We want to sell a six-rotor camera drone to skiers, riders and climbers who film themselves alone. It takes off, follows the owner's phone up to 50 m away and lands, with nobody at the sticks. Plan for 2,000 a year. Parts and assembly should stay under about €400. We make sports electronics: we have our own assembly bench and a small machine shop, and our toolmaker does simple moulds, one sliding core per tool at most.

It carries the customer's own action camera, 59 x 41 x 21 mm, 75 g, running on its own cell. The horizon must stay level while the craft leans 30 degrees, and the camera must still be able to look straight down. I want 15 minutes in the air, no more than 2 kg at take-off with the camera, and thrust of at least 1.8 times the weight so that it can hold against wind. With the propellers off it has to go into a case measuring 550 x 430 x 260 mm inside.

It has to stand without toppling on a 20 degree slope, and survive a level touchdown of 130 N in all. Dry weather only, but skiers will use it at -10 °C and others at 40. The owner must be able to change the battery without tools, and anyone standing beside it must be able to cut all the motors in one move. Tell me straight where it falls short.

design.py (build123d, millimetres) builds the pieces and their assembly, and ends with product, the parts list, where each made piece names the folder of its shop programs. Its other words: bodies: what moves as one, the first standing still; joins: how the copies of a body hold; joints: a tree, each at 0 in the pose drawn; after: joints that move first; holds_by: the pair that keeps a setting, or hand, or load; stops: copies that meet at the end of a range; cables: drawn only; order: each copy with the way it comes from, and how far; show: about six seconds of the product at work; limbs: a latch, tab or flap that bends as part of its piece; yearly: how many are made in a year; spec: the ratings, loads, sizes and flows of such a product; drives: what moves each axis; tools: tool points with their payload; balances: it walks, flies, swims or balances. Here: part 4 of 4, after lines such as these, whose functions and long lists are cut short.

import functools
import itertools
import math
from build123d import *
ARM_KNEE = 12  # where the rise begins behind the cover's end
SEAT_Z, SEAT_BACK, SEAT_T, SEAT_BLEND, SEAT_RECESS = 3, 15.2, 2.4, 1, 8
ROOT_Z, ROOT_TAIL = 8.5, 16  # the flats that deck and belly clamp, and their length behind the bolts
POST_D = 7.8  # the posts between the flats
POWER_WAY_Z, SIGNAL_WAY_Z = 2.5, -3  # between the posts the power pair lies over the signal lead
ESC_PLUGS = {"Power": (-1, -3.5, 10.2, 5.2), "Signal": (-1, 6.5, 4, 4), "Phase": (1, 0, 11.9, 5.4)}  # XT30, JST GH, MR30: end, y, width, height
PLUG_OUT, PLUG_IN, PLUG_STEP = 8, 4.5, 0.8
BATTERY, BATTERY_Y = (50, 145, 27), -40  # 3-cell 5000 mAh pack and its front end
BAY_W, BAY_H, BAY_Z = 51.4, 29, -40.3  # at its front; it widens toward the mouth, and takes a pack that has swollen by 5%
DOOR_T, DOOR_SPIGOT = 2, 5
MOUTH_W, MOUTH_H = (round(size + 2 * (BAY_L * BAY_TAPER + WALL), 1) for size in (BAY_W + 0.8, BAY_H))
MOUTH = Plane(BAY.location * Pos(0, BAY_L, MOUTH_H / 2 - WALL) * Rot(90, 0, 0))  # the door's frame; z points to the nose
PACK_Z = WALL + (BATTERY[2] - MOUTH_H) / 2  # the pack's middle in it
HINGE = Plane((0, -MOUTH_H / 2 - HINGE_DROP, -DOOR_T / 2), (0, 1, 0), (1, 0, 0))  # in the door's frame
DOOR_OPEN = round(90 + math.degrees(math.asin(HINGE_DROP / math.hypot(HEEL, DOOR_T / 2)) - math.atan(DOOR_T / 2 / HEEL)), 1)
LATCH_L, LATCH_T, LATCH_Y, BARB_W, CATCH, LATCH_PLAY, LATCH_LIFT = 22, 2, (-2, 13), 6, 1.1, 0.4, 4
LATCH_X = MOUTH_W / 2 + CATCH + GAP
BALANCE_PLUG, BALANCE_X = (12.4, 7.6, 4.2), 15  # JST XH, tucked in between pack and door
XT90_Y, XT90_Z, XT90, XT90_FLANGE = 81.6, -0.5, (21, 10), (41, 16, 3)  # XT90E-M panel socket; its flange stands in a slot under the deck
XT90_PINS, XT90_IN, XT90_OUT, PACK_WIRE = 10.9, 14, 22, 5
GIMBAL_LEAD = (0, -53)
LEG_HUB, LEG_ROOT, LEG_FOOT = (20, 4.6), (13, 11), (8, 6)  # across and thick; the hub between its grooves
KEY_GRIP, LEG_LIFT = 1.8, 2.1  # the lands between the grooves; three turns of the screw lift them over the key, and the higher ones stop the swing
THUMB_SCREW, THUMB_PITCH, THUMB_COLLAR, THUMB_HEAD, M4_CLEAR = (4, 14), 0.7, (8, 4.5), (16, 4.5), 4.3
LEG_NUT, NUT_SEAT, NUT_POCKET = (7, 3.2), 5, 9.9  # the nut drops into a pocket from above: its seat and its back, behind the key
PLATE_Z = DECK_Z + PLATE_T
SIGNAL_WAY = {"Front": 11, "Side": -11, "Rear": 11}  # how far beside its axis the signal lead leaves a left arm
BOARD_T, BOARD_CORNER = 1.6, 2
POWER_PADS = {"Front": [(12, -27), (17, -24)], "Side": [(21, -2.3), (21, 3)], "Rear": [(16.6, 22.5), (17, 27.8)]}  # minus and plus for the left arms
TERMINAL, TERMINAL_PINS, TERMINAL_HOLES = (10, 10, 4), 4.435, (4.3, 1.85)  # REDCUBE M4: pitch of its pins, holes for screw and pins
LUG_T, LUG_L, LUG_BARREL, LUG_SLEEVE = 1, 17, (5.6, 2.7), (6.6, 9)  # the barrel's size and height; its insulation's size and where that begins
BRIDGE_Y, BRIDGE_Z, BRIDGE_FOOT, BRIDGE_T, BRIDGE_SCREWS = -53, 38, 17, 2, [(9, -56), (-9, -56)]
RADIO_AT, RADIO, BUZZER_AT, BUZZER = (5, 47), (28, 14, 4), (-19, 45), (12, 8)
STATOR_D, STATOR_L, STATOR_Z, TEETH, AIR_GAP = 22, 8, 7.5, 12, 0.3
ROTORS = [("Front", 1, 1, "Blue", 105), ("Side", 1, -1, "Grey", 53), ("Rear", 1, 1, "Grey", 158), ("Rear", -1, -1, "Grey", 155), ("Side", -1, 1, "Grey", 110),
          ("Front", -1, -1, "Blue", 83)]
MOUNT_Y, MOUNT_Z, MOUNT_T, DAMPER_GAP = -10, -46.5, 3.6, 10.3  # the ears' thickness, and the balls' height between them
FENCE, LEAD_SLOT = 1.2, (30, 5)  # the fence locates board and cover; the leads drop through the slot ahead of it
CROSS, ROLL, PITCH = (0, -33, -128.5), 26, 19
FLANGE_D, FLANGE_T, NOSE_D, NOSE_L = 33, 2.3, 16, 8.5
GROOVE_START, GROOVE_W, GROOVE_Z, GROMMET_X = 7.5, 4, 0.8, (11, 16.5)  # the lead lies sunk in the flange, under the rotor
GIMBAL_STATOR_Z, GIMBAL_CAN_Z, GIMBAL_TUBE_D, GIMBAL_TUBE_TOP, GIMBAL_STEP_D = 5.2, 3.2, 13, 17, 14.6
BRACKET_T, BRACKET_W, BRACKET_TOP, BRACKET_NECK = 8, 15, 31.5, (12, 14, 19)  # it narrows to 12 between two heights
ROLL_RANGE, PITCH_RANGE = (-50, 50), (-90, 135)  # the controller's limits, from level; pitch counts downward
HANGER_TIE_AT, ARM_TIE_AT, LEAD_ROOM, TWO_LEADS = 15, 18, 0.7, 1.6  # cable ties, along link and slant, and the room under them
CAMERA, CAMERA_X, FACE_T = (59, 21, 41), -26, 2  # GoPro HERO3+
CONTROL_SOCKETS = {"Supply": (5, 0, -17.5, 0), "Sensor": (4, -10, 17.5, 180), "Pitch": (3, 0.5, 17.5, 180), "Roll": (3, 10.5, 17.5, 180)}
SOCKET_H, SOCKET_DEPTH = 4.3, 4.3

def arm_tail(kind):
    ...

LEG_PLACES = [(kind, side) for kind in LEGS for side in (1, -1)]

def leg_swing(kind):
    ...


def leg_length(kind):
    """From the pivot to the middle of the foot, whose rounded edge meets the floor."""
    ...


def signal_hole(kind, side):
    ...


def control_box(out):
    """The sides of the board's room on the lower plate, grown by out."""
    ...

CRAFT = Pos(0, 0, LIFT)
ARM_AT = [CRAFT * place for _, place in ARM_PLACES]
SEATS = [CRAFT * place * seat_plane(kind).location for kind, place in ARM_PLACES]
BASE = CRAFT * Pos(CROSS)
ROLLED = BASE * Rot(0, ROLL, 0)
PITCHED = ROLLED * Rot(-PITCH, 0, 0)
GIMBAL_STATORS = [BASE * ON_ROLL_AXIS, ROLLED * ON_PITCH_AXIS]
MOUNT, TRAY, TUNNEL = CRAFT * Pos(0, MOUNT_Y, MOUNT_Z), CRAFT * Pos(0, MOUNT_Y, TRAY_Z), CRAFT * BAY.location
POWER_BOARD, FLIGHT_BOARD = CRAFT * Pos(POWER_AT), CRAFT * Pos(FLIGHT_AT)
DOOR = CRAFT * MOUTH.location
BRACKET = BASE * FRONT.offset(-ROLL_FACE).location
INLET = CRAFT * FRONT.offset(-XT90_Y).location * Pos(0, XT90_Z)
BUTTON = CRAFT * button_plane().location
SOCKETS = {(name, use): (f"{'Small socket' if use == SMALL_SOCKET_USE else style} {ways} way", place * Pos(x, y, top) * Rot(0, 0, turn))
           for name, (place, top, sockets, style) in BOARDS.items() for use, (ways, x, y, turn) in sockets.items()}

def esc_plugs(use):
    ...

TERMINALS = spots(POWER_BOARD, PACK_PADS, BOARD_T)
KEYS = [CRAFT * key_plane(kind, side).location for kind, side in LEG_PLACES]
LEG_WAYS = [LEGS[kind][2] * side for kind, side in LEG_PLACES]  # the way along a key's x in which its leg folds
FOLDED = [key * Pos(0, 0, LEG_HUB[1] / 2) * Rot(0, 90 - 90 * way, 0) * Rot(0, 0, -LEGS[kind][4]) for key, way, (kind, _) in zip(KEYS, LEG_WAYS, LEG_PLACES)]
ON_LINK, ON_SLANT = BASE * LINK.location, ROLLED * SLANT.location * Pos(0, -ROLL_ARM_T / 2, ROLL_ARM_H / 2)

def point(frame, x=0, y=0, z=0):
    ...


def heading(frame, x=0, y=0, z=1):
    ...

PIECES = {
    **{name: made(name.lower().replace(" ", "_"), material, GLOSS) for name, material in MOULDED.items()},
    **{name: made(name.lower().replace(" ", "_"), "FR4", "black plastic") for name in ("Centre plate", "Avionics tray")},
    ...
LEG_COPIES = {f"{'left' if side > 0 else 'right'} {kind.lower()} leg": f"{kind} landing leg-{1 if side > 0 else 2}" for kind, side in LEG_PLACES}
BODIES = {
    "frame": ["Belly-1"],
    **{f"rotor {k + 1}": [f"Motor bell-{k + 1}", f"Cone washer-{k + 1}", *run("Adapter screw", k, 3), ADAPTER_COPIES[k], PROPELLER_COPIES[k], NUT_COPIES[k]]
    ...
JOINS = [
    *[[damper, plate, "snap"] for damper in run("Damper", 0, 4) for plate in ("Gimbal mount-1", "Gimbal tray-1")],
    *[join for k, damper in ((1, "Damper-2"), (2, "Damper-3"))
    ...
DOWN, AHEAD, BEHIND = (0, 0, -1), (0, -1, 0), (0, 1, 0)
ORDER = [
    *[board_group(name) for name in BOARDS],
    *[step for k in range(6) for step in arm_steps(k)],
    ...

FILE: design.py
# Electrics
# 11.1 V rail: the 3S pack (5 Ah, 125 A; 19.7 A in hover, 73 A at most), 10 AWG pair, XT90 plug and socket (90 A), 10 AWG pair, insulated ring lugs
#   on two 85 A terminals with a wall between them, then shunts and the main switch on the power board. Pulling the plug isolates all. A flight pack
#   has no cut-out: the flight board reads its voltage and current, warns and lands, and the charger watches each cell through the balance lead.
#   Lift motors 1 to 6, behind the main switch: a 15 A fuse each, a twisted 18 AWG pair, an XT30 plug (15 A), the speed controller in the arm,
#   which limits the winding's current to 12 A, an MR30 plug (15 A) and three 20 AWG phase wires. A signal pair comes from the flight board.
#   Gimbal board, behind the main switch: 0.6 A at most through a 1 A fuse and a three-core lead, which also carries the tilt command.
#   Roll and pitch motors: a three-phase driver each on the gimbal board, three-way leads.
# 5 V rail, 1 A: converter on the power board, ahead of the main switch, behind a 1 A fuse; a seven-way lead takes it to the flight board, with the
#   pack's readings and the button's lines. Satellite receiver and compass (six-way), radio (four-way), buzzer (two-way): each from its socket there.
#   An under-voltage lock-out stops the converter at 10.2 V, and starts it again at 10.8; a pack that is left plugged in then loses about 0.1 mA.
#   While the drives are on the limit is 8 V, and falls with their current faster than a cold pack sags.
#   The button glows as long as this rail is up, and is bright while the drives are on.
# 3.3 V rails, 0.15 A: a regulator each on the flight board and the gimbal board, which feeds the sensor board (four-way, with I2C).
# Stop: each press of the red button (three-way lead) turns over a latch on the power board, which opens or shuts the main switch and so cuts all eight
#   drives. The latch is off whenever a pack is plugged in, and holds its state if the button's lead breaks.
#   There are no brakes, encoders or fans. The camera runs on its own cell.

def via(frame, spot, way, body="frame"):
    return [body, point(frame, *spot), heading(frame, *way)]


def cable(d, colour, *through):
    return {"d": d, "finish": f"{colour} rubber", "through": list(through)}


def ribbon(colours, *through):
    """Cores of 0.8 side by side, which leave their first plug in a row along x; a fourth word at a point lays the row anew."""
    across, rows = Vector(1, 0, 0), []
    for body, spot, way, *row in through:
        across = Vector(row[0]) * math.copysign(1, across.dot(Vector(row[0]))) if row else across
        across = (across - Vector(way) * across.dot(Vector(way))).normalized()
        rows.append([[body, [round(v, 3) for v in Vector(spot) + across * 0.85 * (k - (len(colours) - 1) / 2)], way] for k in range(len(colours))])
    return [cable(0.8, colour, *core) for colour, core in zip(colours, zip(*rows))]


def twisted(d, pitch, starts, through, ends):
    """A black and a red core, each with its own first and last points, twisted about the line through the points between."""
    line = Edge.make_spline([Vector(spot) for _, spot, _ in through], [Vector(way) for _, _, way in through])
    square = lambda way, at: (way - (line % at) * way.dot(line % at)).normalized()
    count, across = math.ceil(6 * line.length / pitch), [square(Vector(starts[1][-1][1]) - Vector(starts[0][-1][1]), 0)]
    for k in range(1, count + 1):
        across.append(square(across[-1], k / count))
    last = square(Vector(ends[1][0][1]) - Vector(ends[0][0][1]), 1)
    turn = math.atan2(across[-1].cross(last).dot(line % 1), across[-1].dot(last))
    turn += 2 * math.pi * round(line.length / pitch - turn / (2 * math.pi))

    def strand(k, r):
        along, angle = line % (k / count), turn * k / count
        out = across[k] * math.cos(angle) + along.cross(across[k]) * math.sin(angle)
        return via(Location(), line @ (k / count) + out * r, along + along.cross(out) * r * turn / line.length)

    return [cable(d, colour, *start, *[strand(k, side * d / 2) for k in range(count + 1)], *end)
            for colour, side, start, end in zip(("black", "red"), (-1, 1), starts, ends)]


def plug(board_name, use, out=1, body="frame"):
    """Where a lead leaves (1) or enters (-1) its plug."""
    name, place = SOCKETS[board_name, use]
    if name.startswith("Side"):
        return via(place, (0, -SOCKET_DEPTH / 2 - 1.5, SOCKET_H / 2), (0, -out, 0), body)
    return via(place, (0, 0, SOCKET_H + 1.5), (0, 0, out), body)


def arch(start, x, y, r=7.4, down=True):
    """From an upright lead a bend of radius r toward x, y, and one down onto it."""
    foot = Vector(start[1])
    span = Vector(x, y, foot.Z) - foot
    frame, r = Plane(foot, span, (0, 0, 1)).location, min(r, span.length / 2) if down else r
    arc = lambda centre, turns: [via(frame, (centre - r * math.cos(t), 0, r * math.sin(t)), (math.sin(t), 0, math.cos(t))) for t in map(math.radians, turns)]
    return arc(r, (45, 90)) + arc(span.length - r, (90,) * (span.length > 2 * r + 1) + (135, 180)) * down


def arm_cables(k):
    kind, side = ROTORS[k][:2]
    arm, seat, tail, along = ARM_AT[k], SEATS[k], -arm_tail(kind), (1, 0, 0)
    hole, beside = signal_hole(kind, side), side * SIGNAL_WAY[kind]

    def between_posts(z):
        return [via(arm, (tail + ROOT_TAIL + way * POST_D / 2, 0, z), along) for way in (-1, 1)]

    def at_plug(use, y=0, off=0, up=0):
        return via(esc_plugs(use)[k], (y, up * ESC_PLUGS[use][0], PLUG_OUT + off), (0, 0, ESC_PLUGS[use][0]))

    through = [via(arm, (tail + 5, 0, POWER_WAY_Z + 1), along), *between_posts(POWER_WAY_Z), via(arm, (-ARM_KNEE, 0, POWER_WAY_Z), along),
               at_plug("Power", off=10)]
    pads = [via(POWER_BOARD, (side * x, y, BOARD_T), (0, 0, 1)) for x, y in POWER_PADS[kind]]
    power = twisted(2.2, 30, [[pad, *arch(pad, *through[0][1][:2], r=6.6, down=False)] for pad in pads], through, [[at_plug("Power", y)] for y in (-2.5, 2.5)])
    start = plug("Flight board", f"Motor {k + 1}")
    signal = cable(1.3, "white", start, *arch(start, *hole), via(CRAFT, (*hole, 6), DOWN),
                   via(arm, (tail + 3, 0.6 * beside, SIGNAL_WAY_Z), (1, -0.08 * beside, -0.2)), *between_posts(SIGNAL_WAY_Z),
                   at_plug("Signal", off=8, up=-2), at_plug("Signal"))
    phases = [cable(1.5, "black", at_plug("Phase", 3.5 * n), via(seat, (-SEAT_BACK - 5, 1.7 * n, 2.4), along), via(seat, (-SEAT_BACK, 1.7 * n, 2.8), along),
                    via(seat, (-8.8, 1.7 * n, STATOR_Z - 1.8), (0.65, 0, 0.76))) for n in (-1, 0, 1)]
    return [*power, signal, *phases]


def pack_cables():
    """Inside the belly the pair crosses over, so that the fields of its two halves cancel at the compass."""
    rear, turn = BATTERY_Y + BATTERY[1], 3 * PACK_WIRE
    for colour, side, terminal in zip(("black", "red"), (1, -1), TERMINALS):
        close, pin = side * (PACK_WIRE + 0.2) / 2, side * XT90_PINS / 2
        loop = [via(CRAFT, (close + (pin - close) * max(k - 2, 0) / 2, MOUTH.origin.Y + DOOR_T + turn * math.sin(t), XT90_Z - turn - turn * math.cos(t)),
                    (0, math.cos(t), math.sin(t))) for k, t in enumerate(map(math.radians, range(0, 181, 45)))]
        yield cable(PACK_WIRE, colour, via(CRAFT, (close, rear, XT90_Z - 2 * turn), BEHIND), *loop, via(INLET, (pin, 0, -XT90_OUT), (0, 0, 1)))
        yield cable(PACK_WIRE, colour, via(INLET, (pin, 0, XT90_IN), (0, 0, 1)), via(CRAFT, (0, 51, 1.5 + close), (-0.4 * side, -1, 0.15)),
                    *[via(terminal, (0, LUG_L + y, TERMINAL[2] + LUG_BARREL[1]), AHEAD) for y in (2, 0)])
    lead = DOOR * Pos(BALANCE_X, PACK_Z)
    yield from ribbon(("black", "blue", "yellow", "red"), via(lead, (0, -9.8, DOOR_SPIGOT), DOWN), via(lead, (0, -7.3, 2.5), (0, 1, 0)),
                      via(lead, (0, -BALANCE_PLUG[1] / 2, 2.5), (0, 1, 0)))


def hub_cables():
    start, end = plug("Flight board", "Power"), plug("Power board", "Flight", -1)
    yield cable(1.6, "black", start, *arch(start, *end[1][:2]), end)
    yield cable(1.7, "black", plug("Flight board", "Receiver"), via(CRAFT, (22, -10, 39), (0.2, -1, 0)), via(CRAFT, (21, -30, 31), (-0.5, -0.7, -0.5)),
                via(CRAFT, (9, -37, 19), (-0.8, -0.6, 0)), via(CRAFT, (0, BRIDGE_Y + 9, 30), (0, 0, 1)), via(CRAFT, (0, BRIDGE_Y + 9, BRIDGE_Z), (0, 0, 1)))
    # The button's lead lies in a loop, which lets the dome lift 90 before it is unplugged.
    yield cable(1.6, "black", plug("Flight board", "Button"), via(CRAFT, (-24, 8, 38), BEHIND), via(CRAFT, (-3, 26, 37), (1, 0, 0)),
                via(CRAFT, (17, 6, 44), AHEAD), via(CRAFT, (1, -22, 43.5), (-0.2, -1, 0)), via(BUTTON, (0, 0, -15), (0, 0, 1)))
    for use, (x, y), top in (("Radio", (RADIO_AT[0], RADIO_AT[1] - 4), RADIO[2]), ("Buzzer", (BUZZER_AT[0], BUZZER_AT[1] - 4), BUZZER[1])):
        start = plug("Flight board", use)
        yield cable(1.6, "black", start, *arch(start, x, y), via(CRAFT, (x, y, PLATE_Z + top), DOWN))


def gimbal_cables():
    start, roll, camera = plug("Power board", "Gimbal"), "roll link", "camera link"
    slot_y, groove_z, across = control_box(0)[2] - LEAD_SLOT[1] / 2, (GROOVE_Z + FLANGE_T) / 2, (1, 0, 0)

    def to_hanger_tie(use, x):
        socket_x = -CONTROL_SOCKETS[use][1]
        return [plug("Gimbal board", use), *[[*via(TRAY, (socket_x, slot_y, z), DOWN), across] for z in (5, 0)],
                *[[*via(ON_LINK, (x, HANGER_TIE_AT + y, LEAD_ROOM / 2 + 0.1), BEHIND), across] for y in (-2, 2)]]

    def to_arm_tie(layer):
        """One lead lies on the other. The loop between the two ties is 65 long or more; at the end of the roll they lie 54 apart."""
        y, z = 1.7 - 3 * layer, 0.45 + 0.85 * layer
        return [via(BASE, (12, 37 + y, 39), (1, 0.3, -0.4)), via(BASE, (21, 41 + y, 24), (-0.1, 0, -1)),
                *[[*via(ON_SLANT, (ARM_TIE_AT + x, 0, z), (1, 0, 0), roll), heading(ON_SLANT, 0, 1, 0)] for x in (-2, 2)]]

    def into_motor(k, body):
        stator = GIMBAL_STATORS[k]
        return [*[[*via(stator, (x, 0, groove_z), (-1, 0, 0), body), heading(stator, 0, 1, 0)] for x in (GROMMET_X[1] + 0.5, GROMMET_X[0])],
                via(stator, (8.8, 0, GIMBAL_STATOR_Z - 2), (-0.4, 0, 0.9), body)]

    # The supply lead runs back between the tunnel and the upper plate, and turns down to its socket.
    over_mount, rear = MOUNT_Z + 1.5, MOUNT_Y + control_box(0)[3]
    yield from ribbon(("black", "white", "red"), start, *arch(start, *GIMBAL_LEAD, r=4), *[via(CRAFT, (*GIMBAL_LEAD, z), DOWN) for z in (-13, -38)],
                      *[via(CRAFT, (0, y, over_mount), BEHIND) for y in (GIMBAL_LEAD[1] + 7, MOUNT_Y, rear + 3)],
                      via(CRAFT, (0, rear + 9, over_mount - 5.5), DOWN), via(CRAFT, (0, rear + 4, over_mount - 11), AHEAD), plug("Gimbal board", "Supply", -1))
    yield from ribbon(["black"] * 3, *to_hanger_tie("Roll", -3), via(BRACKET, (-1, BRACKET_TOP + 2.5, BRACKET_T / 2), (0, -0.2, -1)),
                      via(BRACKET, (0, BRACKET_TOP - 3, -2), (0, -1, 0)), *into_motor(0, "frame"))
    yield from ribbon(["black"] * 3, *to_hanger_tie("Pitch", -0.45), *to_arm_tie(0), via(ROLLED, (29, 19, 9.5), (1, 0.8, 0), roll),
                      via(ROLLED, (31, 27, 2.5), (-0.6, 0, -0.8), roll), *into_motor(1, roll))
    # The sensor's lead hangs in a loop of 110 between roll arm and cradle; at the ends of the pitch its way round the hub is 70 at most.
    yield from ribbon(["black"] * 4, *to_hanger_tie("Sensor", 2.55), *to_arm_tie(1), via(ROLLED, (19, 16, 11.5), (-0.4, -0.6, 0.9), roll),
                      via(ROLLED, (10, 18, 16), (-1, 0.7, 0), roll), via(ROLLED, (11.5, 24, -8), (0.3, -0.1, -0.9), roll),
                      via(PITCHED, (6, 20, -12.5), (-1, -0.4, 0.1), camera), via(PITCHED, (2, 20.5, 8.5), (0, 0.1, 1), camera),
                      via(PITCHED, (-5, 19, 17), (-1, -0.3, -0.1), camera), [*plug("Sensor board", "Lead", -1, camera), heading(PITCHED, 1, 0, 0)])


def flight(turns, seconds, roll, pitch):
    return {"move": {**{f"rotor {k + 1}": sense * 360 * turns for k, (_, _, sense, *_) in enumerate(ROTORS)}, "gimbal roll": roll - ROLL,
                     "gimbal pitch": pitch + PITCH}, "seconds": seconds, "steady": True}


def leg_joints(k, name):
    """Its screw is backed off, and the leg lifts off its key and swings down."""
    axis = {"on": "frame", "at": point(KEYS[k]), "axis": heading(KEYS[k])}
    off_thread = math.ceil((THUMB_SCREW[1] - LEG_HUB[1] - NUT_SEAT) / THUMB_PITCH)
    return [{"name": f"{name} screw", "type": "screw", "moves": f"{name} screw", **axis, "pitch": THUMB_PITCH, "range": [0, 360 * off_thread], "comes_out": True},
            {"name": name, "type": "turn-slide", "moves": name, **axis, "range": {"slide": [0, LEG_LIFT], "turn": sorted((0, LEG_DOWN[name]))},
             "after": {f"{name} screw": BACKED_OFF, f"{name}.slide": LEG_LIFT}, "holds_by": [f"Thumb screw-{k + 1}", LEG_COPIES[name]], "lifted": True}]


def loosened(share):
    return {"move": {joint: share * way for name in LEG_COPIES for joint, way in ((f"{name} screw", BACKED_OFF), (f"{name}.slide", LEG_LIFT))}, "seconds": 0.4}


def touchdown(k, leg):
    """A foot's share of the floor's push, turned with the leg into its folded place."""
    kind = LEG_PLACES[k][0]
    up = heading((FOLDED[k] * Rot(0, 0, leg_swing(kind))).inverse())
    return {"on": leg, "newtons": TOUCHDOWN / len(LEG_PLACES), "at": point(FOLDED[k], leg_length(kind)), "way": heading(FOLDED[k], *up)}


BACKED_OFF = round(360 * LEG_LIFT / THUMB_PITCH)
LEG_DOWN = {name: way * leg_swing(kind) for name, way, (kind, _) in zip(LEG_COPIES, LEG_WAYS, LEG_PLACES)}
TOUCHDOWN = 130  # N
LATCHES = {"left latch": 1, "right latch": -1}

product = {
    "name": "Hexacopter camera drone",
    "yearly": 2000,
    "pieces": PIECES,
    "bodies": BODIES,
    "joins": JOINS,
    "joints": [
        *[{"name": f"rotor {k + 1}", "type": "hinge", "on": "frame", "moves": f"rotor {k + 1}", "at": point(seat, z=STATOR_Z), "axis": heading(seat)}
          for k, seat in enumerate(SEATS)],
        {"name": "gimbal roll", "type": "hinge", "on": "frame", "moves": "roll link", "at": point(GIMBAL_STATORS[0]), "axis": heading(GIMBAL_STATORS[0]),
         "range": [end - ROLL for end in ROLL_RANGE]},
        {"name": "gimbal pitch", "type": "hinge", "on": "roll link", "moves": "camera link", "at": point(GIMBAL_STATORS[1]), "axis": heading(GIMBAL_STATORS[1]),
         "range": [end + PITCH for end in PITCH_RANGE]},
        {"name": "battery door", "type": "hinge", "on": "frame", "moves": "door", "at": point(DOOR * HINGE.location), "axis": [-1, 0, 0],
         "range": [0, DOOR_OPEN], "after": {name: LATCH_LIFT for name in LATCHES}, "holds_by": ["Battery door-1", "Belly-1"]},
        *[joint for k, name in enumerate(LEG_COPIES) for joint in leg_joints(k, name)],
    ],
    "limbs": [{"name": name, "of": "Battery door-1", "box": [[min(side * MOUTH_W, side * BAY_W / 2), LATCH_Y[0] - 1, 0],
                                                            [max(side * MOUTH_W, side * BAY_W / 2), LATCH_Y[1] + 1, 2 * LATCH_L]],
               "at": point(DOOR, side * (LATCH_X + LATCH_T / 2), sum(LATCH_Y) / 2), "axis": heading(DOOR, 0, side, 0), "range": [0, LATCH_LIFT]}
              for name, side in LATCHES.items()],
    "stops": [{"joint": "battery door", "at": DOOR_OPEN, "between": ["Battery door-1", "Belly-1"]},
              *[{"joint": f"{name}.turn", "at": LEG_DOWN[name], "between": [leg, "Belly-1"]} for name, leg in LEG_COPIES.items()]],
    "drives": [
        # Hover asks 3 N and 0.048 N m of each rotor, at 5,400 rpm. The controller's 12 A limit gives the peak torque: 7,800 rpm and 6.3 N, in all
        # 2.1 times the weight. The speed is the winding's, which only an unloaded propeller reaches.
        *[{"joint": f"rotor {k}", "by": [f"Motor stator-{k}", f"Motor bell-{k}"], "rated": 0.06, "peak": 0.1, "speed": 63000, "brake": False}
          for k in range(1, 7)],
        # With the camera in, each axis is less than 0.001 N m out of balance.
        *[{"joint": f"gimbal {axis}", "by": [f"Gimbal stator-{k}", f"Gimbal motor can-{k}"], "rated": 0.03, "peak": 0.05, "speed": 200, "brake": False}
          for k, axis in ((1, "roll"), (2, "pitch"))],
    ],

    "tools": [{"on": "Camera cradle-1", "at": point(PITCHED, CAMERA_X), "payload_kg": 0.075}],
    "balances": True,  # it flies; it starts from its four legs and lands on them, and they fold for carrying
    "cables": [*[lead for k in range(6) for lead in arm_cables(k)], *pack_cables(), *hub_cables(), *gimbal_cables()],
    "order": ORDER,
    "show": [loosened(1), {"move": {f"{name}.turn": turn for name, turn in LEG_DOWN.items()}, "seconds": 1}, loosened(0),
             flight(3, 1, 0, 0), flight(7, 1, -35, 20), flight(11, 1, 0, 85), flight(15, 1, 35, 10), flight(19, 1, ROLL, -PITCH)],
    "spec": {"grams": 1775, "volts": 11.1, "watts": 219, "run_hours": 0.25,
             # Full thrust on each kind of arm, and a touchdown on the four feet, as it meets each leg when that is down
             "loads": [*[{"on": f"Motor base-{k}", "newtons": 6.3, "way": [0, 0, 1]} for k in (1, 2, 3)],
                       *[touchdown(k, leg) for k, leg in enumerate(LEG_COPIES.values())]]},
}
